**Background**

A consumer toy brand wants a talking toy robot for children aged five and up, to be made under contract. It has a gripping claw on one hand and launches suction darts from the other. Children play with it indoors by infrared remote. They will also twist its limbs, pull on it and knock it off tables.

**Goals**

- It stands 350 mm tall and weighs no more than 1.25 kg.
- It travels at 0.12 m/s or more on hard floors and short carpet and turns on the spot. Its legs visibly step. It must not topple when it starts or stops with its arms raised.
- Each arm rises under power, within 2 s, until the hand points level.
- The claw lifts objects up to 40 mm across and 30 g. It closes on a child's finger with no more than 5 N.
- It fires five darts, one per command, and hits a target 1 m away. Dart energy stays under 0.08 J.
- Speech is clear at 3 m, within the toy standard's sound limits.
- It drives for 30 minutes on a charge.

**Constraints**

- Volume is 60,000 a year. The aim is EUR 17 ex works, without accessories.
- EN 71-1 and EN 62115 apply. The launcher must not accept a nail, stick or other rigid object of 1.5 mm or more.
- The brand's existing dart is used: 1.5 g, with a soft hollow stem, 4 mm outside and 2.2 mm inside.
- The brand's 5 V charger has a 3.5 x 1.35 mm barrel plug. The remote works at 38 kHz.
- A 30 N pull on either hand, or on anything a child can grasp, must leave the toy whole.
- It must survive a fall of 0.85 m with its battery held in place.
- The battery is rechargeable, and can be reached only with tools.

## Design

## What the brief asks of the structure

Three loads shape the robot.

- **A pull at the claw.** The middle of the fingers is about 130 mm from the shoulder's axis, so 30 N makes 30 x 0.13 = 3.9 N m.
- **Lifting.** An arm of about 0.14 kg, centred some 62 mm from the axis, and 30 g at 130 mm need about 0.11 N m. The axis slopes 30 degrees, which is allowed for.
- **Toppling.** From estimated masses, the centre of mass is about 180 mm up with the arms raised. A start or stop over 0.3 s at 0.155 m/s is 0.52 m/s², which shifts the load by 180 x 0.52/9.81 = 9.5 mm.

## Choices that set the layout

| Question | Option | Result |
|---|---|---|
| Moving about | Powered walking legs | Each foot's inner edge is 12 mm off the middle, so the body must shift that far at every step, and the legs need more motors. Rejected |
| | Driven wheels in the feet, free-swinging legs | Two motors drive, steer and make the legs step. Chosen |
| Forced arm | Gears take the load | 3.9 N m on a 9 mm pitch radius is 430 N on a tooth 3.8 mm wide. Rejected |
| | Slipping clutch and end stops | Chosen |
| Closing the claw | Motor | A stalled 0.17 N m on a cam rising 2.6 mm/rad pushes 65 N, or 22 N at the roots of the pads. Rejected |
| | Spring closes, motor opens | 3.5 N at the same place. Chosen |
| Five shots | One barrel | Reloaded by hand after each shot. Rejected |
| | Five barrels, one turning ramp | One motor. Chosen |

## One gearbox, six times

The cost aim rules out six separate drive designs. Every drive uses a 130-size brushed motor and gears on 12 mm centres. Module 0.5 with 10 and 38 teeth gives 12 mm; so does module 0.6 with 10 and 30, or with 15 and 25 in the feet. One lid therefore fits all six boxes. Leaf switches and timing replace encoders.

At 0.001 N m per motor and 88% per mesh:

| Drive | Ratio | Gives | Needs |
|---|---|---|---|
| Shoulder | 625 | 0.33 N m, of which the clutch passes 0.2 N m before it lifts | 0.11 N m |
| Claw | 165 | 0.099 N m | 10.4 N x 2.6 mm = 0.027 N m, plus friction |
| Launcher | 165 | 0.099 N m | (6.5 + 4.8) N x 3.4 mm = 0.038 N m, plus friction |
| Foot | 91 | 0.055 N m | about 0.013 N m |

The last two pinions of a shoulder see an estimated 57 and 67 MPa, still to be tested. Acetal bears about 32 MPa for long, so those two compound gears are hardened steel. The hands share the coarser one.

## Shoulders that give way

Two sprung pawls sit in a ring of 22 notches inside the arm. They start to lift at 0.2 N m and let go at 0.3 N m, so a forced arm clicks round and is held again 16 degrees on. Ribs in the back stop the arm at 0 and 120 degrees. The axis slopes down and outward by 30 degrees, so at the top the launcher points 4 degrees above level but 45 degrees to the side.

Elbows and neck turn by hand against a squeezed O-ring. Each forearm has 270 degrees of travel between stops, so its cable cannot wind up.

## Claw

A swash cam pushes a slider down 5.2 mm, which swings three fingers through 30 degrees. Fully open, the pads clear about 45 mm at their roots and more toward their tips. Shut, the spring's 6.5 N on 10 mm levers gives 1.1 N in all near the pad ends. At a friction of 0.5 that holds 0.55 N, against 0.29 N for 30 g.

## Launcher meant to take only its dart

Each barrel has a fixed 2 mm post in a 4.4 mm bore. The hollow stem slides over it, and with the post central the gap round it is 1.2 mm at most. The stem sticks in a striker, which the ramp draws back 7 mm against 3.7 to 6.5 N. That stores 5.1 N x 7 mm = 0.036 J. If the dart takes 0.02 J it leaves at about 5 m/s.

## Legs and feet

Thighs swing 12 degrees each way on one steel axle. A rocker in the pelvis makes them swing in opposite phase, and links keep the soles flat. Pulsing the feet in turn makes steps; opposed motors turn the robot.

Each foot has two 30 mm tyred wheels 38 mm ahead of the body's middle plane and two idlers 27 mm behind it. At rest the front wheels carry about 27/65 of the weight, or 4.5 N. Pulling away with the arms down shifts the load back by about 8.5 mm and leaves them 3.1 N. At a friction of 0.6 they can then push with 1.8 N; rolling on carpet and accelerating need about 1.7 N, so grip there is tight. It must be tried on carpet; if the wheels slip, the controller must start them more slowly than over 0.3 s.

## Materials and processes

At 60,000 a year, moulding suits every plastic piece. Shells split on flat seams and have draft and mostly 2 mm walls, so most need no slides.

| Pieces | Material | Process |
|---|---|---|
| Body, limb and foot shells, trims, handle, fingers, rear links, cross rod, gear cases, striker block | ABS | Injection moulded; silver pieces sprayed |
| Dome, visor, lenses, muzzle, claw hub | PC | Injection moulded; hub drilled for its pins |
| Most gears, wheels, strikers, clutches, sliding pieces, rocker, ankle posts, shin links | Acetal | Injection moulded |
| Cams, pawls, gear lids | PA6 | Injection moulded |
| Output gears, shoulders and hands | PA6-GF30 | Injection moulded |
| Six loaded compound gears | 42CrMo4 | Metal injection moulded, hardened |
| Tyres, finger pads, buffer | TPE | Injection moulded |
| Hip axle | C10C steel | Cut from wire, ends formed, grooves rolled, zinc plated |
| Springs | Spring steel | Coiled |
| Two circuit boards | FR4 | Etched and reflowed |

Motors, switches, speaker, cell, pins, O-rings and screws are bought.

## Power, wires and sound

A 1,000 mAh lithium cell lies between foam pads in the abdomen. Two ribs of the chest stand 0.6 mm over it, to hold it in a fall on the head; whether they are strong enough is to be tested. Drivers limit each motor to 0.67 A, and at most four run together. The main board is behind the back panel with the switch and charging socket. Sheathed 4 mm cables loop to the forearms, with a crimped ferrule trapped at each end. Foot leads run inside the legs. The 28 mm speaker sits behind holes in the head.

## Assembly and service

1. Close the six gearboxes.
2. Build the feet and shins, then hang the legs on the open rear pelvis.
3. Lay the abdomen front, finished arms and cell in the chest.
4. Join this front to the rear halves, then close abdomen and pelvis.
5. Plug in the leads while the back stands off, then screw it on.
6. Close the head round the neck and add the caps.

To change the cell, prise off the dome and both shoulder caps, undo the head's two screws and open it to free the neck, take out the back's six screws, ease the chest forward and draw the cell out upward.

## Check against the brief

| Target | Verdict |
|---|---|
| 350 mm tall | Met: the dome's top is 350 mm above the floor |
| 1.25 kg | Met on the estimate of 1.1 kg |
| 0.12 m/s | Met by calculation: 98 rpm on 30 mm wheels is 0.155 m/s; carpet to be tested |
| Turning and stepping | To be tested |
| No toppling | To be tested; raised arms leave an estimated 15 mm against 9.5 mm |
| Hand level in 2 s | Launcher met: 120 degrees at 86 degrees/s is 1.4 s. Claw met only to within 1 degree: its forearm leans 4.5 degrees off the elbow's axis, so it may end 4.5 - 4 = 0.5 degree below level. Its tips, 164 mm from the elbow, then hang 1.4 mm low, which on a toy is still level |
| 40 mm, 30 g | 40 mm met, with about 45 mm between the open pads; grip on smooth objects to be tested |
| 5 N on a finger | Met between the pads, with 3.5 N at their roots. Less than 21 mm from the finger pins the open spring's 10.4 N could press with more than 5 N; whether a child's finger can be caught there is to be tested. A guard round the finger roots, too stiff for a child to push in, must keep it 25 mm or more from the pins, where 10.4 N x 10/25 = 4.2 N is left, and the roots must be slimmed to swing in slots too narrow for that finger; what this takes from the grip and from the fingers' strength is to be worked out |
| Five darts, one per command | Met: the five barrels are 72 degrees apart, and a switch lobe for each stops the ramp about 16 degrees after its shot |
| 1 m range | To be tested; at 5 m/s the dart falls about 0.2 m on the way |
| Under 0.08 J | Met: the spring stores only 0.036 J |
| No object of 1.5 mm | Not met by calculation, and to be tested; the gap is under 1.2 mm, but the post is held at one end only, and about 3 N at its tip bends it the missing 0.4 mm. The stem's 2.2 mm bore rules out thicker posts, so shorter barrels and closely guided strikers must leave 14 mm of each post free instead of 41, and the posts must be hardened; the same bend then takes about 3 x (41/14)³ = 75 N. Whether that withstands a child's push, with the strikers' play, and what it costs in friction and aim are to be worked out |
| Speech and sound limits | To be tested |
| 30 minutes | To be tested; both feet at their limit draw 1.34 A and the 3.0 V supply up to 0.25 A, so 1.0 Ah lasts 38 minutes, less with speech |
| Dart, charger, remote | Charger and remote met, with a 3.5 x 1.35 mm socket for 5 V and a 38 kHz receiver; the dart's diameters fit, but its stem must be hollow for at least 22 mm, to be checked |
| 30 N pull | Doubtful, to be tested. With the pull at the middle of the fingers, the arm's stop lug sees 230 N on about 4.6 mm², or 50 MPa, which is at the limit of ABS; at the finger tips it is more. Caps, covers, thigh plates and dome are held by push pegs and may come off. The lug and its stops must meet on twice the area, for 25 MPa, or 25 x 155/130 = 30 MPa at the tips, up to 155 mm from the axis; this takes room beside the gearbox; the pegged pieces need snap hooks that hold more than 30 N and yield only to a tool |
| 0.85 m fall | To be tested |
| Battery behind tools | Met: two screws in the head and six in the back must come out first |
| EN 71-1, EN 62115 | To be tested |
| EUR 17 | Not costed; the shared gearbox, common motors, timed moves and unpowered legs serve it, but parts, moulds and assembly must be priced before release |

Known trade-offs:

- The robot aims by turning its whole body.
- The shoulder clutch must stay greased; dry, it may hold 0.6 N m. This is still open: either the gears are shown to bear that, or the notches need gentler flanks.
- Open fingers would meet the calf, so the controller opens the claw only with that arm raised 25 degrees or more.

The model that follows has none of the changes that the table calls for. All must be made before release, then tried with a 1.5 mm rod in every barrel, a force gauge near the finger pins and a 30 N pull.

design.py (build123d, millimetres) builds the pieces and their assembly, and ends with product, the parts list, where each made piece names the folder of its shop programs. Its other words: bodies: what moves as one, the first standing still; joins: how the copies of a body hold; joints: a tree, each at 0 in the pose drawn; stops: copies that meet at the end of a range; loops: pins that close a linkage; couples: gears, screws, belts and cables; followers: pushed along until they touch; rolls: how it runs on the floor; springs: their two ends; cables: drawn only; order: each copy with the way it comes from, and how far; show: about six seconds of the product at work; along: threaded on before the wire is fixed; bends: pressed aside as the other moves; yearly: how many are made in a year; spec: the ratings, loads, sizes and flows of such a product; drives: what moves each axis; tools: tool points with their payload. Part 1 of 4:

FILE: design.py
"""A 350 mm talking toy robot with a claw and a dart launcher. It faces +y; +x is its right."""

import cmath
import math
from bisect import bisect
from functools import cache
from itertools import accumulate

from build123d import *


def polar(r, angle):
    return r * math.cos(math.radians(angle)), r * math.sin(math.radians(angle))


def rect(u0, v0, u1, v1, r=0):
    return [(u0, v0, r), (u1, v0, r), (u1, v1, r), (u0, v1, r)]


def both_sides(points):
    """A symmetric outline from its right half."""
    return [*points, *((-p[0], *p[1:]) for p in reversed(points) if p[0])]


# Mouldings and screws
WALL = 2
DRAFT, PIN_DRAFT = 0.75, 0.6  # on ribs, bosses and windows
SKIN_DRAFT = 1.5
SHUT_DRAFT = 3.5  # on windows in a side wall, where the mould's halves shut on each other
ROOT_R, FLOOR_R = 0.6, 1.2  # at the roots of ribs and thin walls, and where a shell meets its flat end
PLAY = 0.15  # a side, between mouldings
SCREW_D, SCREW_L, SHORT_SCREW_L, SHORT_PILOT_L = 2.3, 8, 7, 6  # tapping screws; each grips two diameters or more
PILOT_D, CLEAR_D, WELL_D = 1.9, 2.5, 4.8
BOSS_D, WELL_BOSS_D = 4.2, 7.2
SPIGOT, SCREW_SEAT = 1.0, 2.6  # a boss enters its mate; the screw head bears this far from the seam
PEG_D = 3.0  # pegs of the trims and covers
LINE_W, LINE_DEEP, STUD_H = 1, 0.5, 0.6  # panel lines and studs
CRUSH, PEG_CRUSH = 0.1, 0.16  # a side: ribs and corners that give way in a push fit

# Gearboxes: one family for all six drives
FINE, COARSE = 0.5, 0.6  # modules
PINION_Z, WHEEL_Z, OUTPUT_Z = 10, 38, 30
AXLE_PINION_Z, AXLE_Z = 15, 25  # the feet's last stage: 91:1 in all, and 155 mm/s
SHIFT, BACKLASH = 0.3, 0.07  # on the pinions, less on the wheels; off each tooth
CENTRES = FINE * (PINION_Z + WHEEL_Z) / 2
GEAR_W, OUTPUT_W, GEAR_STEP = 1.8, 3.8, 2.2
MOTOR_PINION_W = 1.6  # the second wheel runs over its end, clear of it through all the motor's end play
GEAR_PIN_D, GEAR_BORE_D, PRESS_BORE_D, PIN_SEAT_D = 2, 2.15, 1.95, 1.97
CASE_FLOOR, CASE_WALL, CASE_ROOM_R, LID_T = 1.5, 1.2, 10.2, 1.4
CASE_EARS, EAR_R, LID_BOSS_H, CASE_SEAT = [(22.7, 0), (-13.9, 0)], 3.7, 5, 7.2
OUTPUT_D, STUB_D, STUB_FLATS, STUB_L = 7, 5.6, 4, 6
MOTOR_D, MOTOR_FLATS, MOTOR_L, MOTOR_SHAFT_L = 20, 15, 25, 9.5  # 130-size motor
MOTOR_END_L, MOTOR_EDGE_R, MOTOR_HOLE_D = 2, 0.8, 6.5  # its rear bearing, and the drawn can's edge; the hole passes its pinion
MOTOR_RIB_Y = 11.4  # a rib of each housing stands behind the can, from here outward
SHOULDER_STAGES, HAND_STAGES, FOOT_STAGES = 5, 4, 4

# Legs. Places are (y, z) on the right leg; the left one is its mirror image.
HIP, KNEE, ANKLE = (-6, 157.5), (3, 110), (-11, 38)
HIP_SWING = 12
CROSS_ROD, LINK_PIN, LINK_TOE, HEEL_PIN = (-21, 155), (-19.5, 103), (-10.5, 96.5), (-31.5, 38)
THIGH_SEAM, SHIN_SEAM = 45.5, 51
THIGH = [(114.3, -17, 29, 19, 70.5, 3.6), (126, -19, 28.5, 18.8, 68.3, 3.6), (140, -21, 26, 18.8, 65.5, 3.6), (152, -22.5, 23, 19, 63.3, 3.4),
    (179.8, -22.5, 19, 20, 61, 3.2)]
THIGH_END = (19, "barrel")
THIGH_FLAT, THIGH_STEP = 31.5, 140  # the inner face is cut back to clear the pelvis
THIGH_SCREWS = [(5, 136), (5, 165)]
PLATE_PEGS = {(-2, 145): 63.6, (7, 145): 63.6, (-2, 156): 61.1, (7, 156): 60.8}  # with the x of the wall there
KNEE_D, KNEE_X, TONGUE_X = 24.4, (17.6, 74), (34.2, 59.3)
ROD_NOTCH = [(-13, 143.5, 3), (-13, 165.5, 3), (-35, 165.5), (-35, 143.5)]
HIP_PEG, HIP_PEG_D, HIP_PEG_X = (-6, 172.5), 5.4, 21.5  # works the rocker
HIP_AXLE_D, HIP_WIRE = 4, (-6, 150)
HIP_WINDOW = rect(-9.5, 146.5, 1.5, 153, 1.5)  # passes the foot's JST PH plug, 5.8 x 4.5, into the open pelvis
THIGH_LINE = [(13.5, 167), (20.5, 140), (23, 117)]
PLATE = [(-8, 130, 2), (-4, 126.5, 2), (9, 126.5, 2), (13, 130, 2), (13, 170, 2), (9, 174, 2), (-4, 174, 2), (-8, 170, 2)]
PLATE_SIDE = [(40, 120), (61, 120), (72.6, 131, 1.5), (64.6, 170.5, 1.5), (55, 179), (40, 179)]  # (x, z)
SHIN = [(21, -31, 17, 28, 73, 2.6), (29, -38, 23, 24.5, 78.5, 2.6), (36, -41, 27, 22, 82.5, 2.6), (44, -42.5, 29, 20.5, 85.3, (2.8, 2.4)),
    (54, -42, 29, 20, 86, (2.9, 2.3)), (66, -38, 28, 20.3, 82.8, (3, 2.3)), (78, -30, 27, 21, 75, (3.1, 2.5)), (87, -24.5, 27.5, 21.3, 71, 3.1),
    (96, -22, 29, 21.6, 69.3, 3.3), (105.5, -21, 29, 22, 68.5, 3.3)]
SHIN_END = (3, "flat")
SHIN_HEM = [(-60, 31), (-34, 31, 6), (-24, 23.5, 6), (4, 23.5, 8), (15, 32, 8), (22, 42.5, 4), (45, 42.5), (45, 10), (-60, 10)]
SHIN_SCREWS, SHIN_GUIDE = [(18, 78), (-33, 62)], (-21, 67)
SHIN_CUFF, SHIN_TAB = rect(17, 96.5, 40, 104.3), [(20, 45.5), (31.3, 45.5, 1), (31.3, 53, 1), (27, 56), (20, 56)]
TONGUE = [(-27.5, 92.5, 2), (-27.5, 111, 6), (-8, 111), (-5, 119, 5), (11, 119, 5), (14, 111), (23.5, 111, 2), (23.5, 92.5, 2)]
LINK_WINDOW = [(-29, 108), (-25.3, 108), (-25.3, 106), (-2, 107), (-2, 125), (-29, 125)]  # it ends square in the tongue's walls
EAR_ROOM = [(-45, 97.4), (15.7, 97.4, 12.4), (15.7, 125), (-45, 125)]
ANKLE_D, ANKLE_X = 36, (15.6, 90.5)
JOURNAL_D, EYE_D, KNEE_EYE_D, COLLAR_D = WELL_BOSS_D, 7.45, 7.7, 9.6  # knee and ankle pivots; every pivot of a leg has 0.15 to 0.2 of play
LINK_X, LINK_W, LINK_NECK_W, LINK_PIN_D = 45, 15, 10, 4.4
POST_X, POST_W, POST_PEGS = 48.5, 8, [(-12, 10), (6, 10)]
SHIN_LINK_T = 2.8
HEEL_SEAT, HEEL_SPRING_D, HEEL_SPRING_L = (-25, 45.5), 6, 16  # it tips the shin forward, as the weight does, and so keeps every pivot on one flank
CALF_STUDS, CALF_STUD_D = [(-21, 69), (-23.5, 62), (-25, 55)], 4

LINK_BAR = [(-25, 149, 3), (-14.5, 146.5, 2), (-12.8, 123.5, 4), (-24.5, 109, 5), (-24.5, 99.3, 4), (-11, 91, 3), (-4.5, 96.5, 3), (-12.5, 104, 2),
    (-12.5, 112, 3), (-7, 120, 4), (-8, 147, 4), (-14.5, 153.5, 2), (-14.5, 162, 6), (-28, 162, 6), (-28, 152, 3)]
POST = [(-17, 5.5, 4), (11, 5.5, 4), (11, 14, 4), (-3.5, 28, 6), (-3.5, HEEL_SEAT[1], 7), (-31, HEEL_SEAT[1], 3), (-35.5, 41, 3.3), (-35.5, 34, 3.3),
    (-17, 25, 5)]
TOE_PIN_D = 3.4

# Feet
FOOT = [(2, -52, 72, 12, 90, 2.8), (14, -52, 72.5, 11.5, 90.5, 2.8), (22, -51, 70.5, 12.5, 89.5, 2.8), (30, -49, 66, 15, 87, 2.8),
    (38, -46.5, 57.5, 20.5, 81.5, 2.7), (46, -43, 47.5, 27, 75, 2.6), (54, -39, 36, 34, 68, 2.5)]
FOOT_START = (3.5, "flat")
SOLE_RIM = [(-70, 19), (-42, 19, 3), (-37, 16, 3), (26, 16, 4), (31, 23, 10), (60, 47), (60, 70), (-70, 70)]
UPPER_HEM = [(-70, 14.3), (28.5, 14.3), (33.5, 22), (66, 49), (90, 49), (90, -10), (-70, -10)]  # tucks inside the sole
LEDGES = [([(-53, 14.3), (-46.5, 14.3)], 0.05), ([(-32, 14.3), (-19, 14.3)], 29.5), ([(13, 14.3), (26, 14.3)], 34),
    ([(46.5, 32.8), (58, 42.4)], 0.05)]  # ribs under that hem, each with its distance from the seam
SADDLE = [(-60, 36), (-39, 36, 5), (-31, 27, 8), (-24, 18.8, 12), (3, 18.8, 14), (14, 34, 15), (33, 49.5, 6), (60, 49.5), (60, 70), (-60, 70)]
TOE_RIBS, TOE_RIB_Z = (8, 21), (19, 33.5)
SOLE_SCREWS = [(-40.5, 10), (59.5, 10)]
WHEEL_D, WHEEL_W, WHEEL_X, RIM_D, TYRE_BORE = 30, 6, 21.1, 24, 23.4  # the tyre is stretched on
IDLER_D, IDLER_W = 15, 11.5
DRIVE_AXLE, IDLE_AXLE = (38, WHEEL_D / 2), (-27, IDLER_D / 2)
DRIVE_AXLE_L, IDLE_AXLE_L = 64, 36
FOOT_CASE_X, FOOT_CASE_LEAN = 6.5, 30
FOOT_MOTOR_RIB = [(30, 28.8), (27, 34)]  # stands behind the motor

# Pelvis. Places are (x, z).
PELVIS_SEAM = HIP[0]
PELVIS = [(143.5, -35, 35, -31, 31, 3.5), (171, -36, 36, -31.5, 34, 3.4), (182, -36.3, 36.3, -31, 35, 3.2), (191, -34, 34, -29.5, 33.5, 3),
    (198, -33, 33, -28.5, 32.5, 3)]
PELVIS_ENDS = dict(start=(17, "dome"), end=(2.2, "flat"))
PELVIS_FLAT, BELT_Z, HIP_BARREL_R = 31, (181.5, 191), 11.5
PELVIS_SCREWS = [(28.8, 185.6), (-28.8, 185.6), (0, 164)]
BELT_T, BELT_PEGS = 1.5, [(14, 186), (-14, 186)]
BELT_REAR = both_sides([(13, 157.5, 2), (19.5, 181.5, 1.5), (45, 181.5), (45, 191)])
BELT_FRONT = both_sides([(0, 160, 1.5), (17, 175, 1.5), (17, 181.5, 1.5), (45, 181.5), (45, 191)])
BUCKLE, BUCKLE_Y = both_sides([(0, 176.5, 3), (9, 186, 6), (9, 195, 3)]), 39
PELVIS_LINE = [(21, 180), (15, 151)]
GEM = both_sides([(0, 181, 1.5), (5.5, 192, 1.5)])
WAIST_X, WAIST_Y = 20, 14
SLOT_BELLY = 0.35  # the hip pegs' slots widen toward the seam, as a shut-off asks
ROD_D, ROD_PIN_D, ROD_HOLE_D = 8.4, 5.4, 8.6
ROD_SLEEVE_D, ROD_SLEEVE_X = 11.4, 28  # a wall round the rod's hole
ROCKER_ARM, ROCKER_RIBS, ROCKER_PIVOT_D = 24.5, (176.2, 184.2), 5.2
HIP_SPRING_X, HIP_SPRING_D, HIP_SPRING_L = 14.5, 6, 16
HIP_AXLE_L, AXLE_CHAMFER, CLIP_X, CLIP_GROOVE = 96, 0.4, 45.7, (3.2, 0.65)  # DIN 6799 3.2

# Torso. Places are (x, z).
TORSO = [(196.3, -34, 34, -27.5, 32, (2.9, 2.7)), (204, -36.8, 36.8, -28.5, 34, (2.8, 2.5)), (212, -43, 43, -31.5, 37, (2.8, 2.4)),
    (222, -50, 50, -35.5, 41, (2.9, 2.3)), (232, -53.3, 53.3, -38, 43, (3, 2.3)), (243, -52, 52, -39, 44, (3.1, 2.3)),
    (256, -48, 48, -38.5, 42, (3.2, 2.4)), (268, -44, 44, -36, 35, (3.2, 2.5)), (284.2, -40.5, 40.5, -31, 27.5, (3.2, 2.5))]
TORSO_ENDS = dict(start=(2.5, "flat"), end=(8.2, "dome"), count=24)
CHEST_HEM = both_sides([(10, 199, 3), (14.5, 211.5, 6), (32, 220, 20), (48, 239, 3), (60, 240), (60, 180)])
BACK_HEM = both_sides([(0, 219, 50), (33, 228.5, 25), (47, 239, 3), (60, 240), (60, 180)])
ABDOMEN_TOP = both_sides([(29.5, 232.5), (33, 243), (60, 243), (60, 300)])
ABDOMEN_SCREWS, CHEST_PEGS = [(39, 238), (-39, 238)], [(26, 227), (-26, 227)]
CRESCENT = [(18, 224), (0, 205.5, 21), (-18, 224)]
GLAND, GLAND_TILT, CABLE_D = (38, 210.5), 35, 4
CABLE_GRIP_D, FERRULE_D, FERRULE_L = 3.5, 7.5, 2.5  # at each end the halves pinch the sheath, and trap a ferrule that is crimped on it
GLAND_FERRULE, ARM_FERRULE = -0.55, 31.1  # where it starts, along the gland and from the forearm's axis
DRUM_Z = 263.5
DRUM = [(12, 33), (24, 41, 20), (29.4, 48.5, 12), (29.4, 54.6, 2), (26.9, 55.4), (27, 63)]  # (radius, x)
DRUM_ROOM = [(10.5, 34), (22.8, 42.3, 18), (27.6, 49, 9), (27.6, 52.9, ROOT_R), (25.1, 53.8), (25.2, 64)]
POD = [(227, 57.5, 76, -17, 17, 2.6), (245, 56.3, 80.2, -25, 25, 3), (264, 56, 91.2, -30.5, 30.5, 3.1), (277, 56, 97, -28, 28, 2.8),
    (284, 56, 98.7, -25, 25, 2.6), (303, 56.2, 97.8, -21.3, 21.3, 2.4)]
POD_ENDS = dict(start=(11, "dome"), end=(13.5, "ridge"), count=22)
POD_SCREWS, TORSO_SCREW = [(94.3, 286.5), (65, 231.2)], (36, 275)
POD_WELL_NOTCH = ((64.4, 229.4), 4, 5.5)  # place, size and height: it takes off the feather edge where the lower well breaks out
POD_EASE, TORSO_EASE = 0.15, 0.05  # the two inner spigots locate the back; the far ones have room for what the shells shrink apart
ARM_MOUTH, NECK_MOUTH = 20, 8  # the openings run out this far from the ball's centre and from the neck's root
CAP_X, CAP_Z, CAP_R = (66, 93), 278, 12.5
CAP_T, CAP_PEG, CAP_PEG_Z, CAP_HOLE_D = 2.4, (80, -5), 301.1, 3.2
POD_GATE_X, GATE_ROOM = 77.3, (4.6, 0.9)  # chest and back are gated on a pod's ridge; the cap is relieved over it, so wide and so high
TRIM = both_sides([(7, 216, 1.5), (10.5, 227.5, 3), (18.5, 241, 16), (13, 255, 2), (34.5, 274, 1), (33, 276.5, 1)])
CHEST_STUDS, CHEST_STUD_D = [(-26.5, 255.5), (-30, 258.5), (-33.5, 261.5)], 2.8
TRIM_T, TRIM_PEGS = 1.4, [(0, 222), (17, 264.5), (-17, 264.5)]
LENS, LENS_D, LENS_Y = (0, 241), 22, 40.5
RECEIVER, CHEST_LAMP = (0, 238), (0, 244.6)
PANEL = both_sides([(5, 238, 0), (7.5, 234, 0), (17.5, 234, 0), (25.5, 240, 0), (25.5, 254.5, 0), (19, 261.5, 0)])
SWITCH, SWITCH_WINDOW, SWITCH_TRAVEL = (0, 254.6), (14, 7.6), 4
SOCKET, SOCKET_HOLE_D, CHARGE_LAMP = (0, 242.3), 5.4, (18.2, 243)
HANDLE = both_sides([(14, 274.5, 4), (24.5, 262.5, 5.2), (33.5, 270.3, 5.2), (18.5, 286, 9)])
HANDLE_Y, HANDLE_SCREWS, HANDLE_SEAT = -48, [(24.7, 270.3), (-24.7, 270.3)], 32.5
COLLAR = [(274.5, -35.5, 35.5, -36.2, -6, 3), (280, -33.5, 33.5, -36, -7, 3), (291.5, -30, 30, -35.5, -9, 3)]
COLLAR_R = 28.2
BOARD_T, BOARD_R, BOARD_Z, BOARD_Y = 1.6, 1.5, 253, -27
BOARD = both_sides([(x, y, BOARD_R) for x, y in ((29, -19), (29, -8), (33, -8), (33, 12), (19.5, 12), (19.5, 22))])  # clear of the handle's screws
BOARD_HOLES, BOARD_HOLE_D = [(25.5, -15), (-25.5, -15), (23, 7.8), (-23, 7.8)], 2.7
PLUGS = {"right shoulder": (-12.4, 18.5), "head": (0, 18.5), "left shoulder": (12.4, 18.5), "gun arm": (-29.5, -0.5), "claw arm": (29.5, -0.5),
    "right foot": (-17.6, -15.4), "left foot": (-10, -15.4), "chest": (-0.4, -15.4), "cell": (12.2, -13.3)}  # JST sockets, as seen from the front
SWITCH_BODY, SWITCH_PITCH = (12.7, 6.7, 6.5), 4.7  # SS-12D10, with three blades of 1.3 x 0.5
SOCKET_W, SOCKET_LUG_R = 6.4, 2.6  # its three lugs of 1.4 x 0.3 stand this far from its axis
CELL, CELL_Z, CELL_END_GAP = (53, 7, 34.5), 202.5, 0.6  # 703450 pack with its protection board
CELL_PAD, CELL_GAP = (40, 1.5, 24), 1  # foam either side, squeezed a third by the ribs
CELL_STOP = both_sides([(3, 0, 0.3), (3, 0.9, 0.3), (0.45, 0.9, 1.2), (0.45, 10, 0.3)])  # a T-rib of the chest, from the cell's top up
CELL_STOP_X, CELL_STOP_Y = 19.5, -2  # two reach over the cell; with the back off and the chest eased forward, it draws out upward

# Swivels of neck and elbows: (radius, height) from the mouth of the socket inward
SWIVEL_STUB = [(12.3, 1), (12.3, -4.5), (15, -4.66), (15, -6.1), (12.1, -6.25), (12.1, -7.28), (9, -7.44)]  # the O-ring is stretched on its spigot
SWIVEL_LUG = [(14.5, -4.68), (17.4, -4.85), (17.4, -5.93), (14.5, -6.08)]
SWIVEL_SOCKET = [(14.4, 3), (14.4, -1.7), (12.5, -1.9), (12.5, -4.45), (18.3, -4.62), (18.3, -7.2), (11.3, -7.58), (10.5, -8), (10.5, -12)]
SWIVEL_LEAD_IN = [(-3, -7.2), (0, -7.95), (3, -7.2)]  # (y, height): at their seam the halves ride up over the ring
SWIVEL_BORE, STOP_R, STOP_W, RING_Z = 10.3, 15.3, 2, -6.86  # O-ring 24 x 1.6, greased, squeezed a sixth with the play taken up
NECK_Z, NECK_TURN = 283, 30
ELBOW_RANGE = (-45, 225)  # the left one's, and mirrored the right one's: each forearm turns far only the way that unwinds its cable

# Head
HEAD = [(275, -18, 18, -19, 35, (2.3, 2)), (285, -22, 22, -23.5, 36.5, (2.3, 2)), (296, -24.6, 24.6, -26.5, 36, (2.4, 2.1)),
    (306, -25.6, 25.6, -27.5, 36, (2.4, 2.2)), (342, -25.3, 25.3, -26.5, 35, (2.3, 2.2))]
HEAD_END = (27, "dome")
JAW = [(22, 286.4), (37, 276.5), (50, 276.5), (50, 260)]  # (radius, z)
EAR_Z, EAR_D, EAR_X, EAR_CAP_D, EAR_CAP_X = 307, 19.5, 32.4, 13, 35
HEAD_SCREWS, DOME_PEGS, DOME_PEG_Y = [(16.5, 322), (-16.5, 322)], [(8, 332), (-8, 332)], -17.6
DOME = [(313.5, -28.2, 28.2, -30.2, 38, 2.3), (324, -26.8, 26.8, -28.4, 36, 2.3), (334, -21.8, 21.8, -23, 31, 2.2), (350, -16, 16, -16.5, 24.5, 2.1)]
DOME_Y, DOME_T, DOME_END = 4, 1.5, (8.5, "peak")
VISOR = both_sides([(9.5, 294.5, 2), (19.5, 303, 2), (19.5, 313.5, 1.5), (9, 309.5, 8), (0, 305, 4)])
BROW = both_sides([(4.5, 310.5, 1.5), (7, 314, 1.5), (6, 327, 2)])
SNOUT, SNOUT_Y = both_sides([(7.5, 277.5, 2), (9, 286, 3), (6, 293.8, 1.5)]), 40.5
CHEEK = [(11.5, 283), (14.5, 291), (20, 297.5)]
GRILLE = [(-2.7, 311), (2.7, 311), *((5.3 * k, 306.4) for k in range(-2, 3)), (-2.7, 301.5), (2.7, 301.5), (0, 297.5)]
SPEAKER_D, SPEAKER_Z, SPEAKER_Y = 28, 308.5, -18
EYE_BOARD, EYE_BOARD_Z, EYE_BOARD_Y, EYE_HOLES = rect(-12.5, -12, 12.5, 12, BOARD_R), 309, 20, [(8.5, 8.5), (-8.5, 8.5)]
EYE_PLUG, SPEAKER_PLUG = (0, -7), (0, 1.5)
NAPE_LINE = [(17.5, 312), (16, 294)]

# Arms. The shoulder's axis runs outward and downward through the ball; places on the upper arm are from the ball's centre.
BALL, BALL_R, SHOULDER_TILT, SHOULDER_RANGE = (74, 0, 261), 23, 30, (0, 120)  # at the top the barrels point 4 above level
BALL_BACK, BEARING, JOURNAL_R, FLANGE, FLANGE_R, CLUTCH_R = 12, (9.5, 11.3), 12, (7.6, 9.3), 15, 9.5  # along the axis
LID_U, HOME_LOBE_R, LOBE_TIP, LUG_R, LUG_W, UPPER_STOP_T = 7.2, 19.2, 1.8, 18.7, 10, 2.4
LOBE_FLANK = SHOULDER_RANGE[1] - 90  # it lies flat on the upper stop
NOTCH_R, NOTCH_SLOPE, PAWL_W, PAWL_R, PAWL_SEATS = 10.5, 0.9, 4.9, 4, (3, 7.9)  # the clutch's pawls start at PAWL_R; their springs end at the seats
NOTCHES, CREST_R = 22, 0.6  # all round the arm's collar, so that the pawls catch wherever it has slipped to
PAWL_RELIEF = (0.5, 0.8)  # a channel is this much wider each side, this far along its pawl, to clear the pawl's gate
LEAF_SWITCH, HOME_SWITCH, INDEX_SWITCH = (4, 12, 5), HOME_LOBE_R + 1.6, 14.05  # its case, and how far that stands from each axis
CLAW_LAMP = (13.3, -79.5)
ELBOW, SPLAY = (30.5, 0, -33), 5
UPPER_ARM = [(12.6, -5.2, 60, 12.4), (18, -10.8, 46, 12.4), (24, -17, 38, 12.7), (28.5, -24.7, 21, 13.5), (ELBOW[0], ELBOW[2], SPLAY, 14)]  # (x, z, lean, radius)
ARM_SCREW = (24, -26)
POSE = {"right shoulder": 15, "left shoulder": 25, "right elbow": 0, "left elbow": 156}

# Forearms: (radius, z) down from the elbow
FOREARM = [(19, -8.8), (25.6, -11.5, 3), (26.8, -16), (27.5, -16.6), (31.3, -42, 150), (28.2, -69.5, 3), (24.6, -71), (24, -88.6, 1), (20, -89)]
FOREARM_ROOM = [(9, -8.9), (18.5, -10.6), (24, -13, 2), (25.7, -17.4), (29.5, -42, 148), (26.5, -68, 1.5), (22.8, -69.5), (22.4, -82.9, ROOT_R),
    (19.5, -83.1), (19.5, -84.7), (22.3, -84.85), (22.3, -86.75), (20.7, -86.85), (20.7, -95)]
FOREARM_COLLAR = [(13, 0.2), (16, 0), (19.5, -3.6), (23, -5.5, 3), (24.4, -10, 2), (22, -15)]
CLAW_COCK = 4.5  # the claw's barrel leans off its elbow axis
SIDE_BOSS, SIDE_BOSS_Z = [(10.8, 24), (10.4, 35.2, 2.5), (7, 35.5), (6.5, 36.3), (0, 36.7)], -42
GUN_SCREWS, CLAW_SCREWS = [(-2, -22), (19.3, -77.5), (-19.3, -77.5)], [(-8, -28), (19.3, -77.5), (-19.3, -77.5)]
HAND_CASE_Z = -46
GUN_LINE = [(-12, -16.5), (-12, -42), (12, -51), (12, -69)]
SIGHT = both_sides([(3.5, -81, 1), (7, -58, 10), (7, -31, 1)])
SIGHT_SIDE = [(0, -25), (29.5, -25), (32, -42, 10), (40, -56, 2), (26.5, -82), (0, -82)]  # (y, z)
SIGHT_LENS = both_sides([(2, -10, 1), (4.4, 4, 3), (3.6, 10, 1.5)])
COVER, COVER_T, COVER_BOSS = rect(-20, -67, 20, -22, 7), 1.3, (0, -38.5)
COVER_PEGS = {(9, -63): 26.5, (-9, -63): 26.5, (15, -31): 24.2, (-15, -31): 24.2}  # with the y of the wall there
RIM_STEP, RIM_STEP_X = [(20, -12.2), (27.2, -12.5, 1), (27.7, -17.4), (20, -17.4)], 20
CUFF_MARK = both_sides([(11, -88), (6, -78)])
WRIST_FLANGE, WRIST_R, WRIST_Z = 22, 20.5, (-86.7, -85)
WRIST_FLAT = 21.3  # on the flange: it keeps the gate clear of the cuff's groove

# Launcher. A dart has a soft hollow stem of 4 x 2.2: it slides over a fixed post and sticks in the striker's cup, is drawn back with it, and flies on
# when the striker stops. The gap round the post is 1.2, so that no nail or stick of 1.5 or more reaches a striker.
BARRELS, BARREL_R, BARREL_D, DART_BORE = 5, 11, 7, 4.4
MUZZLE_Z, BARREL_Z = -103.5, -111
DART_D, DART_GRIP, DART_POST_L, POST_SEAT = 4, 3, 46, 0.8  # a post ends this far above the springs' seat
STRIKER_D, STRIKER_NOSE, STRIKER_L, STRIKER_STROKE, BUFFER_T = 6, 2, 10, 7, 2
FIN_T, FIN_R, FIN_TOOTH, TOOTH_LAND = 1.8, 6, 1, 0.4
BLOCK_Z, BLOCK_T, BLOCK_FOOT = -63.4, 1.8, -88
BLOCK_ROOT_R, GUIDE_ROOT_R = 0.4, 0.5  # on its plate and beside its ribs: all that the springs and the fins leave room for
BLOCK_POSTS = [polar(13.4, angle) for angle in (36, 108, 252, 324)]  # between the barrels, all round the springs' centre
RAMP_R, RAMP_SPAN, RAMP_LAND, CAM_HUB_D = (5.7, 7.7), 140, 4, 8.4  # a helix of 24 degrees, greased; dry it asks 0.09 N m
CAM_PARK, CAM_FLAT = 16, 3.2  # it stops this far past a barrel, with the next striker half drawn; the flat keys the index wheel
GATE_FLAT = 7  # on the cam's rim, away from its ramp: it keeps the gate clear of the buffer
INDEX_R, INDEX_LOBE, INDEX_T = 10.3, [(9, -3), (12.5, -0.8, 0.5), (12.5, 0.8, 0.5), (9, 3)], 2.8

# Claw. Places on a finger are (outward, z) from its pin.
FINGER_R, FINGER_Z, FINGER_W, FINGER_ANGLES, FINGER_RANGE = 17, -98, 9, (90, 210, 330), (-12, 18)
FINGER = [(-4.4, 4.4, 4.3), (3, 4.4, 4), (18.8, -19, 2), (17.8, -28, 2), (13.8, -32, 2), (11, -63, 2), (9.7, -66, 1.6), (3, -66, 1.6), (2, -63, 2),
    (3.4, -27, 3), (-4.4, -8, 5)]
FINGER_ROOM = [(-1.5, -6), (7.6, -6), (16.8, -19.6), (16, -27.2), (12, -31.2), (9, -59), (4, -59), (5, -27)]
FINGER_SCREWS, FINGER_SEAT, PAD_PEGS = [(9, -25.5), (6.5, -59.7)], 1.5, [(7.6, -37), (6.6, -49)]
FINGER_TIP = rect(0, -68, 14, -63)
PAD_T, PAD_TEETH, PAD_SLOT = 4, 12, [(-5, -55.5), (5, -55.5), (7, -31), (-5, -31)]
PAD_ROOT = [(1.8, -61), (2, -55.2), (8.8, -55.2), (10.6, -38), (10.2, -31.3), (2.9, -31.3), (2.8, -27.5), (1.8, -24), (-1, -25)]
LEVER, LEVER_TILT, LEVER_R, LEVER_W = 10, 3, 2, 6
PUSHER_T, COLLAR_T, CUP_D = 3, 1.8, 8.55
HUB_Z, GUIDE_R, CHEEK_W = -112, 10, 14
PIN_HOLE_D, PIN_HOLE_L = 25.4 * 5 / 64, 17
NOSE_R, NOSE_D, SWASH_Z, SWASH_R = 7.3, 4, -80, INDEX_R
STEM_D, STEM_TOP = 5.9, -72  # the pusher's stem runs in the cam, level with its nose, and makes its guide 21 long; greased


# Cable ways, on the right side or in a forearm
# Every lead from the main board makes a loop in the chest, so that the back can stand 60 off while fingers push the plugs home.
CELL_LEAD_D, LEAD_D, THIN_LEAD_D, SHEATH_END = 1.8, 1.1, 0.8, (27.5, 0, SIDE_BOSS_Z)
PH_PLUG, VH_PLUG, VH_HOLE_D = (2, 8), (3.96, 16.5), 1.7  # pitch and height of JST PH (2 A) and VH (10 A), and the holes for VH
ZH_PLUG, ZH_LEADS = (1.5, 5.6), ("head", "chest")  # JST ZH (1 A), of four and five ways: neither fits the other's socket, or a motor's
ARM_LOOPS = {"right": ([(50.4, -4, 196), (59.3, -16, 174.6), (70, -25, 161.8), (83, -30, 158.6)],
    [(101, -32, 164.3), (119.5, -30, 183), (139, -20, 202), (149.5, -8, 209), (154, 2, 201), (152.5, 6, 192.5)]),
             "left": ([(-46.5, -10, 194.5), (-41, -27, 176), (-30, -43, 162), (-40, -53, 157)],
                 [(-65, -45, 160.5), (-84, -27, 166.5), (-77, -12, 171.5), (-71, 2, 176), (-71.5, 13, 179.5)])}
BELLY_WAY = [(29, -5, 255), (27, 10, 259), (26, 23, 254), (28, 26, 242), (31, 17, 232), (32, 7, 225), (32, 1.5, 217)]
CELL_WAY = [(-12, 2, 243), (-12, 15, 247), (-3, 24, 252), (10, 22, 252), (18, 12, 251), (23, 3, 248.5)]
SHOULDER_WAY = [(15, 0, 271), (14, 16, 269), (20, 23, 267), (26, 16, 267), (29, 4, 269)]
HOME_WAY = [(10, 0, 273), (10, 17, 273), (17, 23, 273.5), (23, 16, 273)]
POD_WAY = [(28, 9, 271), (36, 10, 269.5), (45, 9, 276), (58, 6, 283), (75, 1, 285.5)]  # on the side that the motor leaves free
CHEST_WAY = [(0, -12, 243), (0, -13, 256), (0, -4, 267), (0, 12, 269), (0, 17, 262), (0, 11, 254), (0, 12, 245), (0, 20, 241.5)]
NECK_WAY = [(0, -8, 273), (0, -1, 280), (0, 0, NECK_Z + 4)]
EYE_WAY = [(0, -1, 296), (6, -6, 306), (8, -3, 320), (7, 5, 323), (6, 6, 315), (3, 1, 307), (0, 4, 302.5)]
SPEAKER_WAY = [(-8, -6, 300), (-13, -4, 309), (-9, -5, 325), (-4, 2, 330), (-2, 5, 322), (-1, 2, 315), (0, 5, 311)]
LEG_WAY = {"torso": [(15, -9, 241), (16, 4, 245), (15, 9, 255), (13, 2, 263), (12, -9, 260), (11.5, -14, 248), (11.5, -12, 233), (11, -8, 220),
               (10.5, -7.5, 198), (10, -13, 178), (11, -13, 160), (17, -9, 151.5), (25, *HIP_WIRE)],
           "thigh": [(35, *HIP_WIRE), (42, -3, 141), (47, 2, 130), (51, 8.5, 123)],
           "shin": [(51, 9, 115), (51, 9, 108), (50, 10, 98), (44, 9, 70), (40, 12, 50)],
           "foot": [(35.5, 21, 35), (26, 26.5, 35.5), (26, 32, 34)]}
HAND_WAY = [(23.5, 0, -40), (21.5, 0, -34), (22, -1, -22), (17.5, -1.5, -14)]
INDEX_WAY = [(24, -1.5, -42), (20.5, -6, -41), (13, -14, -40), (-5, -16, -42), (-21, -7, -50), (-24, -1, -59.5)]
LAMP_WAY = [(24.5, -1.5, -42), (23, -6, -43), (23, -12.5, -47), (22, -12, -60), (15.5, -5, -68)]

# ---------------------------------------------------------------- features

ACROSS = {"x": "yz", "y": "xz", "z": "xy"}


def spot(axes, *values):
    """A point whose coordinates are given in the order of axes, such as "zxy"."""
    return Vector(*(values[axes.index(a)] for a in "xyz"))


def outline(points, place, grow=0.0):
    """A closed wire through corners (u, v) or (u, v, radius), grown all round; place(u, v) gives the point in space."""
    corners = [Vector(p[0], p[1]) for p in points]
    sense = math.copysign(1, sum(a.cross(b).Z for a, b in zip(corners, corners[1:] + corners[:1])))
    marks = []
    for k, (p, c) in enumerate(zip(points, corners)):
        a, b = (c - corners[k - 1]).normalized(), (corners[(k + 1) % len(corners)] - c).normalized()
        c = c + Vector(a.Y + b.Y, -a.X - b.X) * (sense * grow / (1 + a.dot(b)))
        if len(p) > 2 and p[2]:
            r, turn = max(p[2] + math.copysign(1, a.cross(b).Z) * sense * grow, 0.1), math.acos(a.dot(b)) / 2
            marks.append([c - a * (r * math.tan(turn)), c + (b - a).normalized() * (r / math.cos(turn) - r), c + b * (r * math.tan(turn))])
        else:
            marks.append([c])
    marks, edges = [[place(q.X, q.Y) for q in mark] for mark in marks], []
    for mark, after in zip(marks, marks[1:] + marks[:1]):
        if len(mark) == 3:
            edges.append(Edge.make_three_point_arc(*mark))
        if (after[0] - mark[-1]).length > 1e-6:
            edges.append(Edge.make_line(mark[-1], after[0]))
    return Wire(edges)


def prism(points, axis, a, b, draft=0.0, grow=0.0):
    """An outline drawn out along an axis from a to b: true size at a, narrowing by the draft."""
    at = lambda h, more: outline(points, lambda u, v: spot(ACROSS[axis] + axis, u, v, h), grow + more)
    if not draft:
        return Solid.extrude(Face(at(a, 0)), spot(ACROSS[axis] + axis, 0, 0, b - a))
    return Solid.make_loft([at(a, 0), at(b, -abs(b - a) * math.tan(math.radians(draft)))], ruled=True)


def rod(d, axis, a, b, draft=0.0, at=(0, 0)):
    """A round along an axis from a to b: d across at a, narrowing by the draft."""
    axes = ACROSS[axis] + axis
    base = Plane(spot(axes, *at, a), x_dir=spot(axes, 0.6, 0.8, 0), z_dir=spot(axes, 0, 0, b - a))
    if not draft:
        return Solid.make_cylinder(d / 2, abs(b - a), base)
    return Solid.make_cone(d / 2, d / 2 - abs(b - a) * math.tan(math.radians(draft)), abs(b - a), base)


def brick(x0, y0, z0, x1, y1, z1):
    return prism(rect(x0, y0, x1, y1), "z", z0, z1)


def turned(profile, origin=(0, 0, 0), way=(0, 0, 1), seam=(0, 1, 0)):
    """A profile of (radius, height) or (radius, height, corner radius) revolved about way; one that ends off the axis is closed to it."""
    origin, way, out = Vector(origin), Vector(way).normalized(), Vector(seam)
    points = [*([(0, profile[0][1])] if profile[0][0] else []), *profile, *([(0, profile[-1][1])] if profile[-1][0] else [])]
    return Solid.revolve(Face(outline(points, lambda r, h: origin + out * r + way * h)), 360, Axis(origin, way))


def hull(circles):
    """The corners of a belt drawn round circles (u, v, radius), given anticlockwise."""
    sides = []
    for (u0, v0, r0), (u1, v1, r1) in zip(circles, circles[1:] + circles[:1]):
        sides.append(math.atan2(v1 - v0, u1 - u0) - math.acos((r0 - r1) / math.hypot(u1 - u0, v1 - v0)))
    corners = []
    for k, (u, v, r) in enumerate(circles):
        half_turn = (sides[k] - sides[k - 1]) % math.tau / 2
        out = r / math.cos(half_turn)
        corners.append((u + out * math.cos(sides[k] - half_turn), v + out * math.sin(sides[k] - half_turn), r))
    return corners


def strip(path, width):
    """The outline of a band along a path of straight pieces."""
    points, sides = [Vector(*p) for p in path], ([], [])
    for k, p in enumerate(points):
        a = (p - points[k - 1] if k else points[1] - p).normalized()
        b = (points[k + 1] - p).normalized() if k + 1 < len(points) else a
        out = Vector(a.Y + b.Y, -a.X - b.X) * (width / 2 / (1 + a.dot(b)))
        sides[0].append(tuple(p + out)[:2])
        sides[1].append(tuple(p - out)[:2])
    return sides[0] + sides[1][::-1]


def ball_arc(r, a0, a1, h=0.0):
    """An arc of a profile about a centre on its axis, between two angles above the equator, as corners with its radius."""
    middle, half_turn = (a0 + a1) / 2, abs(a1 - a0) / 2
    (r0, h0), (r1, h1), (r2, h2) = polar(r, a0), polar(r / math.cos(math.radians(half_turn)), middle), polar(r, a1)
    return [(r0, h + h0), (r1, h + h1, r), (round(r2, 9), h + h2)]


def sector(profile, a0, a1):
    """A profile of (radius, height) revolved about z between two angles."""
    side = Face(outline(profile, lambda s, z: Vector(*polar(s, a0), z)))
    return Solid.revolve(side, a1 - a0, Axis.Z)


def around(shape, count, first=0):
    return [shape.rotate(Axis.Z, first + 360 * k / count) for k in range(count)]


def pair(*shapes):
    """Right-hand features with their left-hand twins."""
    return [s for shape in shapes for s in (shape, shape.mirror(Plane.YZ))]


def join(*shapes):
    add(list(shapes), clean=False)


def cut(*shapes):
    add(list(shapes), mode=Mode.SUBTRACT, clean=False)


def keep(shape):
    add(shape, mode=Mode.INTERSECT, clean=False)


def rooted(hollow, *ribs):
    """In a hollow: ribs or steps, with a radius at their roots."""
    cut(*ribs)
    fillet(hollow.edges(Select.NEW), ROOT_R)


def edges_at(builder, z):
    """The edges that lie flat at a height."""
    return builder.edges().filter_by(lambda edge: all(abs((edge @ t).Z - z) < 0.001 for t in (0, 0.5, 1)))


class Half:
    """One side of a flat seam. Heights run from the seam outward, the way in which the moulding is drawn."""

    def __init__(self, axis, at, side):
        self.axis, self.at, self.side = axis, at, side
        self.way = spot(ACROSS[axis] + axis, 0, 0, side)

    def level(self, h):
        return self.at + self.side * h

    def point(self, place, h):
        return spot(ACROSS[self.axis] + self.axis, *place, self.level(h))

    def pad(self, points, h0=-1, h1=60, draft=DRAFT, grow=0.0):
        """An outline that narrows outward."""
        return prism(points, self.axis, self.level(h0), self.level(h1), draft, grow)

    def pocket(self, points, h0=-1, h1=60, draft=DRAFT, grow=0.0):
        """An outline that widens outward: a window from outside, a rib from inside."""
        return self.pad(points, h0, h1, -draft, grow)

    def window(self, points, h, draft=SHUT_DRAFT):
        """A notch in a side wall, true size at its top, that widens toward the seam."""
        return self.pad(points, h, -3, -draft)

    def pin(self, place, d, h0, h1, draft=DRAFT):
        return rod(d, self.axis, self.level(h0), self.level(h1), draft, place)

    def bore(self, place, d, h0, h1=60, draft=DRAFT):
        return self.pin(place, d, h0, h1, -draft)

    def push_peg(self, place, hole_d, h, length=14):
        """A six-sided peg whose corners crush in a round hole at height h; its tip enters freely."""
        corners = [(place[0] + u, place[1] + v) for k in range(6) for u, v in [polar(hole_d / 2 + PEG_CRUSH, 60 * k + 15)]]
        return self.pocket(corners, h - 3, h + length, 3, -3 * math.tan(math.radians(3)))

    def round(self, place, profile):
        return turned(profile, self.point(place, 0), self.way, spot(ACROSS[self.axis] + self.axis, 0.6, 0.8, 0))

    def beyond(self, h=0.0, reach=500):
        """All that lies on the other side of the seam."""
        return self.pad(rect(-reach, -reach, reach, reach), -reach, h, 0)


def wells(half, places, depth=60):
    """From outside: the wells in which the screw heads sit."""
    cut(*(half.bore(p, WELL_D, SCREW_SEAT, depth) for p in places))


def well_bosses(half, places, d=WELL_BOSS_D, depth=60, ease=0.0):
    """In a hollow: the tubes round the wells, each with a socket for its mate's spigot and a clearance hole. ease: more room a side in both."""
    cut(*(half.bore(p, d, 0, depth) for p in places))
    socket = [(BOSS_D / 2 + 0.4, -0.5), (BOSS_D / 2 + 0.4, -0.05), (BOSS_D / 2 + 0.08, 0.3), (BOSS_D / 2 + 0.07, SPIGOT), (CLEAR_D / 2, SPIGOT),
        (CLEAR_D / 2 - 0.03, SCREW_SEAT + 0.5)]
    join(*(half.round(p, [(r + ease, h) for r, h in socket]) for p in places))


def screw_bosses(half, places, h=-SPIGOT, depth=60, pilot=SCREW_L):
    """In a hollow: the bosses that screws cut into."""
    cut(*(half.bore(p, BOSS_D, h, depth, PIN_DRAFT) for p in places))
    join(*(half.pin(p, PILOT_D, h - 0.5, h + pilot, PIN_DRAFT) for p in places))


def moulding(half, form, hollow):
    """A shell: its outer form less its hollow. The hollow takes in all beyond the seam but the spigots that cross it."""
    with BuildPart() as shell:
        join(form)
        join(half.beyond(-0.1, 450))
        cut(hollow)
    return shell.part


def overlap(a, b):
    return Compound(a.intersect(b).solids())


def other_hand(part):
    with BuildPart() as twin:
        join(part.mirror(Plane.YZ))
    return twin.part

# ---------------------------------------------------------------- sculpted skins
# Rows are (station, from, to, under, over, fullness): the station lies on the first of the axes, the width on the second,
# and the two heights on the third, either side of the seam. Fullness is 2 for an ellipse and 4 for a rounded box.


def arch(s, lo, hi, base, high, power, slope, tilt, axes):
    """Half a section, from its base out to the given height, leaning in by the draft."""
    middle, half = (lo + hi) / 2, (hi - lo) / 2
    lean = min(slope * abs(high), 0.6 * half)
    turns = [k * math.pi / 200 for k in range(201)]
    rise = [math.sin(t) ** (2 / power) if 0 < k < 200 else 0 for k, t in enumerate(turns)]
    fine = [spot(axes, s + tilt * abs(high) * r, middle + (half - lean * r) * math.copysign(abs(math.cos(t)) ** (2 / power), math.cos(t)),
        base + high * r) for t, r in zip(turns, rise)]
    run = [0, *accumulate((b - a).length for a, b in zip(fine, fine[1:]))]
    marks = [(bisect(run, d := run[-1] * k / 12) - 1, d) for k in range(1, 12)]
    points = [fine[0], *(fine[i] + (fine[i + 1] - fine[i]) * ((d - run[i]) / (run[i + 1] - run[i])) for i, d in marks), fine[-1]]
    ways = [spot(axes, way * tilt * abs(high), -lean, way * high).normalized() * (run[-1] / 12) for way in (1, -1)]
    return Edge.make_spline(points, ways, parameters=list(range(13)), scale=False)


def closed_end(row, depth, how, seam):
    """Rows that close an end over a depth: as a "dome", a pointed "peak", a "ridge" along the seam, a "barrel" square to it, or "flat" with a rounded edge."""
    s, lo, hi, under, over, n = row
    middle, rows = (lo + hi) / 2, []
    for f in (0.15, 0.3, 0.45, 0.6, 0.75, 0.87, 0.95, 0.99, 1):
        drop = 1 - math.sqrt(1 - f * f)
        wide, high = {"dome": (f, f), "peak": (drop**0.5, drop**0.5), "ridge": (f, drop**0.5), "barrel": (f, 1 - (1 - f) ** 2 * 0.6),
            "flat": (1, 1)}[how]
        edge = abs(depth) * (1 - f) * (how == "flat")
        rows.append((s + depth * drop, middle + (lo - middle) * wide + edge, middle + (hi - middle) * wide - edge,
            seam + (under - seam) * high + edge, seam + (over - seam) * high - edge, n))
    return rows


def even(rows, count):
    """Rows at even steps, on curves that pass through the given ones and never overshoot them."""
    steps = [math.hypot(b[0] - a[0], max(abs(v - u) for u, v in zip(a[1:5], b[1:5]))) for a, b in zip(rows, rows[1:])]
    rates = [[(v - u) / h for u, v in zip(a, b)] for a, b, h in zip(rows, rows[1:], steps)]
    slopes = [rates[0], *([2 * p * q / (p + q) if p * q > 0 else 0 for p, q in zip(a, b)] for a, b in zip(rates, rates[1:])), rates[-1]]
    out = []
    for i in range(count):
        s, k = i * sum(steps) / (count - 1), 0
        while k < len(steps) - 1 and s > steps[k]:
            s, k = s - steps[k], k + 1
        t, h = s / steps[k], steps[k]
        out.append([(1 + 2 * t) * (1 - t) ** 2 * a + t * (1 - t) ** 2 * h * p + t * t * (3 - 2 * t) * b + t * t * (t - 1) * h * q
            for a, b, p, q in zip(rows[k], rows[k + 1], slopes[k], slopes[k + 1])])
    return out


def skin(rows, half, wall=0.0, start=None, end=None, along="z", whole=False, count=18):
    """A smooth solid through rows on one side of a seam (or whole), a wall inside them. start, end: (depth, how) closes that end."""
    axes = along + ACROSS[half.axis].replace(along, "") + half.axis
    rows = [(*r[:5], r[5][half.side > 0] if isinstance(r[5], tuple) else r[5]) for r in rows]
    near = lambda rows, k: (rows[max(k - 1, 0)], rows[min(k + 1, len(rows) - 1)])
    slope = lambda a, b, i: (b[i] - a[i]) / (b[0] - a[0])
    rows = [(r[0], *(r[i] + wall * math.hypot(1, slope(*near(rows, k), i)) * (1 if i % 2 else -1) for i in range(1, 5)), r[5])
        for k, r in enumerate(rows)]
    for way, how in ((1, start), (-1, end)):
        first, *rest = rows[::way]
        if how:
            depth = max(how[0] - wall, 1)
            rows = (closed_end((first[0] + way * wall, *first[1:]), way * depth, how[1], half.at) + rest)[::way]
        else:
            rows = [(first[0] - way * wall / 4, *first[1:]), *rest][::way]
    rows, wires = even(rows, count), []
    for k, (s, lo, hi, under, over, n) in enumerate(rows):
        lean = math.tan(math.radians(SKIN_DRAFT)) * min(math.hypot(1, max(abs(slope(*near(rows, k), i)) for i in (1, 2))), 4)
        if whole:
            wires.append(Wire([arch(s, lo, hi, half.at, top - half.at, n, lean, 0, axes) for top in (over, under)]))
        else:
            base, tilt = half.level(-0.5 - 0.04 * wall), math.tan(math.radians(DRAFT)) * (1 - 2 * k / (count - 1))
            edge = arch(s, lo, hi, base, (over if half.side > 0 else under) - base, n, lean, tilt, axes)
            wires.append(Wire([edge, Edge.make_line(edge @ 1, edge @ 0)]))
    return Solid.make_loft(wires)


# ---------------------------------------------------------------- gearboxes
# A gearbox lies along its own z: the motor behind z = 0, the output on the axis. Compound gears alternate between the
# output's pin and the lay pin. hand = -1 swaps motor and lay pin.

UP, DOWN = Half("z", 0, 1), Half("z", 0, -1)


def lay_pin(hand=1):
    return polar(CENTRES, 30 * hand)


def gear_level(k):
    return CASE_FLOOR + 0.4 + GEAR_STEP * k


def case_height(stages):
    return gear_level(stages - 1) + OUTPUT_W + 0.3


def case_outline(grow=0.0):
    r = CASE_ROOM_R + CASE_WALL + grow
    return hull([(*CASE_EARS[0], EAR_R + grow), (*lay_pin(), r), (0, 0, r), (*CASE_EARS[1], EAR_R + grow), (0, 0, r), (*lay_pin(-1), r)])


def teeth(module, count, z0, z1):
    """Involute teeth of 20 degrees, one of them on +x."""
    shift = SHIFT if count in (PINION_Z, AXLE_PINION_Z) else -SHIFT
    pitch, pressure = module * count / 2, math.radians(20)
    base, tip, root = pitch * math.cos(pressure), pitch + module * (0.95 + shift), pitch - module * (1.25 - shift)
    involute = lambda r: math.tan(a := math.acos(min(base / r, 1))) - a
    width = lambda r: math.degrees((module * (math.pi / 2 + 2 * shift * math.tan(pressure)) - BACKLASH) / (2 * pitch) + involute(pitch) - involute(r))
    low, edges = max(base, root), []
    for k in range(count):
        at = lambda r, side, step=0: Vector(*polar(r, 360 * (k + step) / count + side * width(r)), z0)
        for side in (-1, 1):
            edges.append(Edge.make_three_point_arc(at(low, side), at((low + tip) / 2, side), at(tip, side)))
            if low > root:
                edges.append(Edge.make_line(at(root, side), at(low, side)))
        edges += [Edge.make_line(at(tip, -1), at(tip, 1)), Edge.make_line(at(root, 1), at(root, -1, 1))]
    return Solid.extrude(Face(Wire(edges)), Vector(0, 0, z1 - z0))


def flatted(d, flats, z0, z1, draft=0.0, at=(0, 0)):
    """A round with two flats square to x."""
    x, y = at
    return overlap(rod(d, "z", z0, z1, draft, at), prism(rect(x - flats / 2, y - d, x + flats / 2, y + d), "z", z0, z1, draft))


@cache
def make_motor_pinion():
    with BuildPart() as pinion:
        join(teeth(FINE, PINION_Z, 0, MOTOR_PINION_W))
        Hole(PRESS_BORE_D / 2)
    return pinion.part


def compound_gear(module, pinion_length, count=PINION_Z):
    with BuildPart() as gear:
        join(teeth(FINE, WHEEL_Z, 0, GEAR_W))
        join(teeth(module, count, GEAR_W, GEAR_W + pinion_length))
        Hole(GEAR_BORE_D / 2)
    return gear.part


@cache
def make_fine_gear():
    return compound_gear(FINE, 2 * GEAR_STEP - GEAR_W - PLAY)


@cache
def make_steel_gear():
    # The last fine gear of a shoulder, whose pinion carries more than acetal bears for long
    return compound_gear(FINE, 2 * GEAR_STEP - GEAR_W - PLAY)


@cache
def make_coarse_gear():
    return compound_gear(COARSE, GEAR_STEP - GEAR_W + OUTPUT_W + PLAY)


@cache
def make_foot_gear():
    return compound_gear(COARSE, GEAR_STEP - GEAR_W + OUTPUT_W + PLAY, AXLE_PINION_Z)


OUTPUT_L = OUTPUT_W + 0.3 + LID_T + 0.2


@cache
def make_output_gear():
    with BuildPart() as gear:
        join(teeth(COARSE, OUTPUT_Z, 0, OUTPUT_W))
        join(rod(OUTPUT_D, "z", OUTPUT_W, OUTPUT_L))
        join(flatted(STUB_D + 0.1, STUB_FLATS + 0.1, OUTPUT_L, OUTPUT_L + STUB_L, PIN_DRAFT))
        cut(rod(GEAR_BORE_D + 0.1, "z", 0, OUTPUT_L + 1, PIN_DRAFT))
    return gear.part


@cache
def make_axle_gear():
    with BuildPart() as gear:
        join(teeth(COARSE, AXLE_Z, 0, OUTPUT_W))
        join(rod(OUTPUT_D, "z", OUTPUT_W, OUTPUT_L))
        Hole(PRESS_BORE_D / 2)
    return gear.part


def foot_lug(hand):
    """Where the sole's forward peg passes the foot's gear case."""
    back, down = DRIVE_AXLE[0] - POST_PEGS[1][0], DRIVE_AXLE[1] - POST_PEGS[1][1]
    x, y = polar(math.hypot(back, down), FOOT_CASE_LEAN + math.degrees(math.atan2(down, back)))
    return x, y * hand


def case_parts(stages, hand=1, in_foot=False):
    height, lay, motor = case_height(stages), lay_pin(hand), lay_pin(-hand)
    half = Half("z", height, -1)
    first, second = ((0, 0), lay) if stages % 2 else (lay, (0, 0))
    with BuildPart() as socket:
        join(flatted(MOTOR_D + 0.04, MOTOR_FLATS + 0.04, 0, -8, -PIN_DRAFT, motor))
        fillet(edges_at(socket, 0), ROOT_R)
    with BuildPart() as form:
        join(brick(-40, -40, 0, 40, 40, height + 2))
        join(cup := flatted(MOTOR_D + 2.3, MOTOR_FLATS + 2.5, 0.5, -7, PIN_DRAFT, motor))  # motor's cup
        fillet(edges_at(form, 0).filter_by(lambda edge: cup.is_inside(edge @ 0.5, 0.01)), ROOT_R)
        keep(half.pad(case_outline(), -1, height + 8, PIN_DRAFT, 0.15))
        if in_foot:
            join(half.pad(strip([lay, foot_lug(hand)], 2.4), -1, height - 0.3),
                half.pin(foot_lug(hand), 7.6, -1, height + SHIN_SEAM + FOOT_CASE_X - POST_X - POST_W / 2 - PLAY))
        cut(socket.part)
        ribs = [(x * (MOTOR_FLATS / 2 + 0.45 - CRUSH), y) for x in (1, -1) for y in (4.5, -4.5)] + [(0, y * (MOTOR_D / 2 + 0.45 - CRUSH))
            for y in (1, -1)]
        join(*(rod(0.96, "z", 0.2, -6, PIN_DRAFT, (motor[0] + x, motor[1] + y)) for x, y in ribs))  # crush ribs that grip the motor
        cut(*(half.bore(p, WELL_D, CASE_SEAT) for p in CASE_EARS))
    with BuildPart() as hollow:
        join(half.pad(hull([(*lay_pin(), CASE_ROOM_R), (0, 0, CASE_ROOM_R), (*lay_pin(-1), CASE_ROOM_R)]), -2, height - CASE_FLOOR, PIN_DRAFT, 0.15))
        fillet(edges_at(hollow, CASE_FLOOR), ROOT_R)
        join(half.beyond())
        cut(rod(5, "z", gear_level(0) - PLAY, 0.5, 0, first), rod(3.8, "z", gear_level(1) - PLAY, 0.5, -DRAFT, second))  # thrust collars of the first gears
        join(rod(GEAR_BORE_D if in_foot else PIN_SEAT_D, "z", -1, 5), rod(PIN_SEAT_D, "z", -1, 5, 0, lay), rod(MOTOR_HOLE_D, "z", -1, 2, 0, motor))  # seats of the pins
        join(*(half.round(p, [(BOSS_D / 2 + 0.17, -0.5), (BOSS_D / 2 + 0.08, LID_BOSS_H), (CLEAR_D / 2, LID_BOSS_H),
            (CLEAR_D / 2 - 0.03, CASE_SEAT + 0.5)]) for p in CASE_EARS))
        if in_foot:
            join(half.pin(foot_lug(hand), 5.3, -0.5, 25, PIN_DRAFT))
    return half, form.part, hollow.part


@cache
def make_shoulder_gear_case():
    return moulding(*case_parts(SHOULDER_STAGES))


@cache
def make_hand_gear_case():
    return moulding(*case_parts(HAND_STAGES))


@cache
def make_right_foot_gear_case():
    return moulding(*case_parts(FOOT_STAGES, 1, True))


@cache
def make_left_foot_gear_case():
    return moulding(*case_parts(FOOT_STAGES, -1, True))


@cache
def make_gear_lid():
    with BuildPart() as lid:
        join(UP.pad(case_outline(), 0, LID_T, 2, 0.1))
        join(*(DOWN.pin(p, BOSS_D + 0.1, 0, LID_BOSS_H, PIN_DRAFT) for p in CASE_EARS))
        cut(*(rod(PILOT_D, "z", -LID_BOSS_H, 0.4, PIN_DRAFT, p) for p in CASE_EARS))
        Hole(OUTPUT_D / 2 + 0.1)
        with Locations(lay_pin(), lay_pin(-1)):
            Hole(GEAR_PIN_D / 2 + 0.025)
    return lid.part


@cache
def make_motor():
    with BuildPart() as can:
        join(flatted(MOTOR_D, MOTOR_FLATS, -MOTOR_L, 0))
        fillet(edges_at(can, 0), MOTOR_EDGE_R)
        join(rod(10, "z", -MOTOR_L - MOTOR_END_L, -MOTOR_L), rod(6, "z", 0, 1.6))
        cut(rod(GEAR_PIN_D + 0.06, "z", -MOTOR_L, 2))
    return can.part


@cache
def make_motor_shaft():
    with BuildPart() as shaft:
        join(rod(GEAR_PIN_D, "z", -MOTOR_L + 0.1, MOTOR_SHAFT_L))
    return shaft.part


def gear_train(stages, last_mesh, output_turn=0.0, hand=1):
    """Where each gear of a box stands, from the motor's pinion to the output, turned so that its teeth mesh."""
    centres = [lay_pin(-hand), *((0, 0) if (stages - k) % 2 else lay_pin(hand) for k in range(stages))]
    places, turn = [Location((0, 0, gear_level(stages - 1)), output_turn)], output_turn
    for k in range(stages - 1, -1, -1):
        (x0, y0), (x1, y1) = centres[k], centres[k + 1]
        toward, (driver, driven) = math.degrees(math.atan2(y1 - y0, x1 - x0)), last_mesh if k == stages - 1 else (PINION_Z, WHEEL_Z)
        turn = toward + (180 - driven * (turn - toward - 180)) / driver
        places.insert(0, Location((x0, y0, gear_level(k - 1) if k else gear_level(0) - PLAY), turn))
    return places


# ---------------------------------------------------------------- legs. Side 1 is the outer half, -1 the inner one.


@cache
def thigh_skin(side, wall=0.0):
    return skin(THIGH, Half("x", THIGH_SEAM, side), wall, end=THIGH_END)
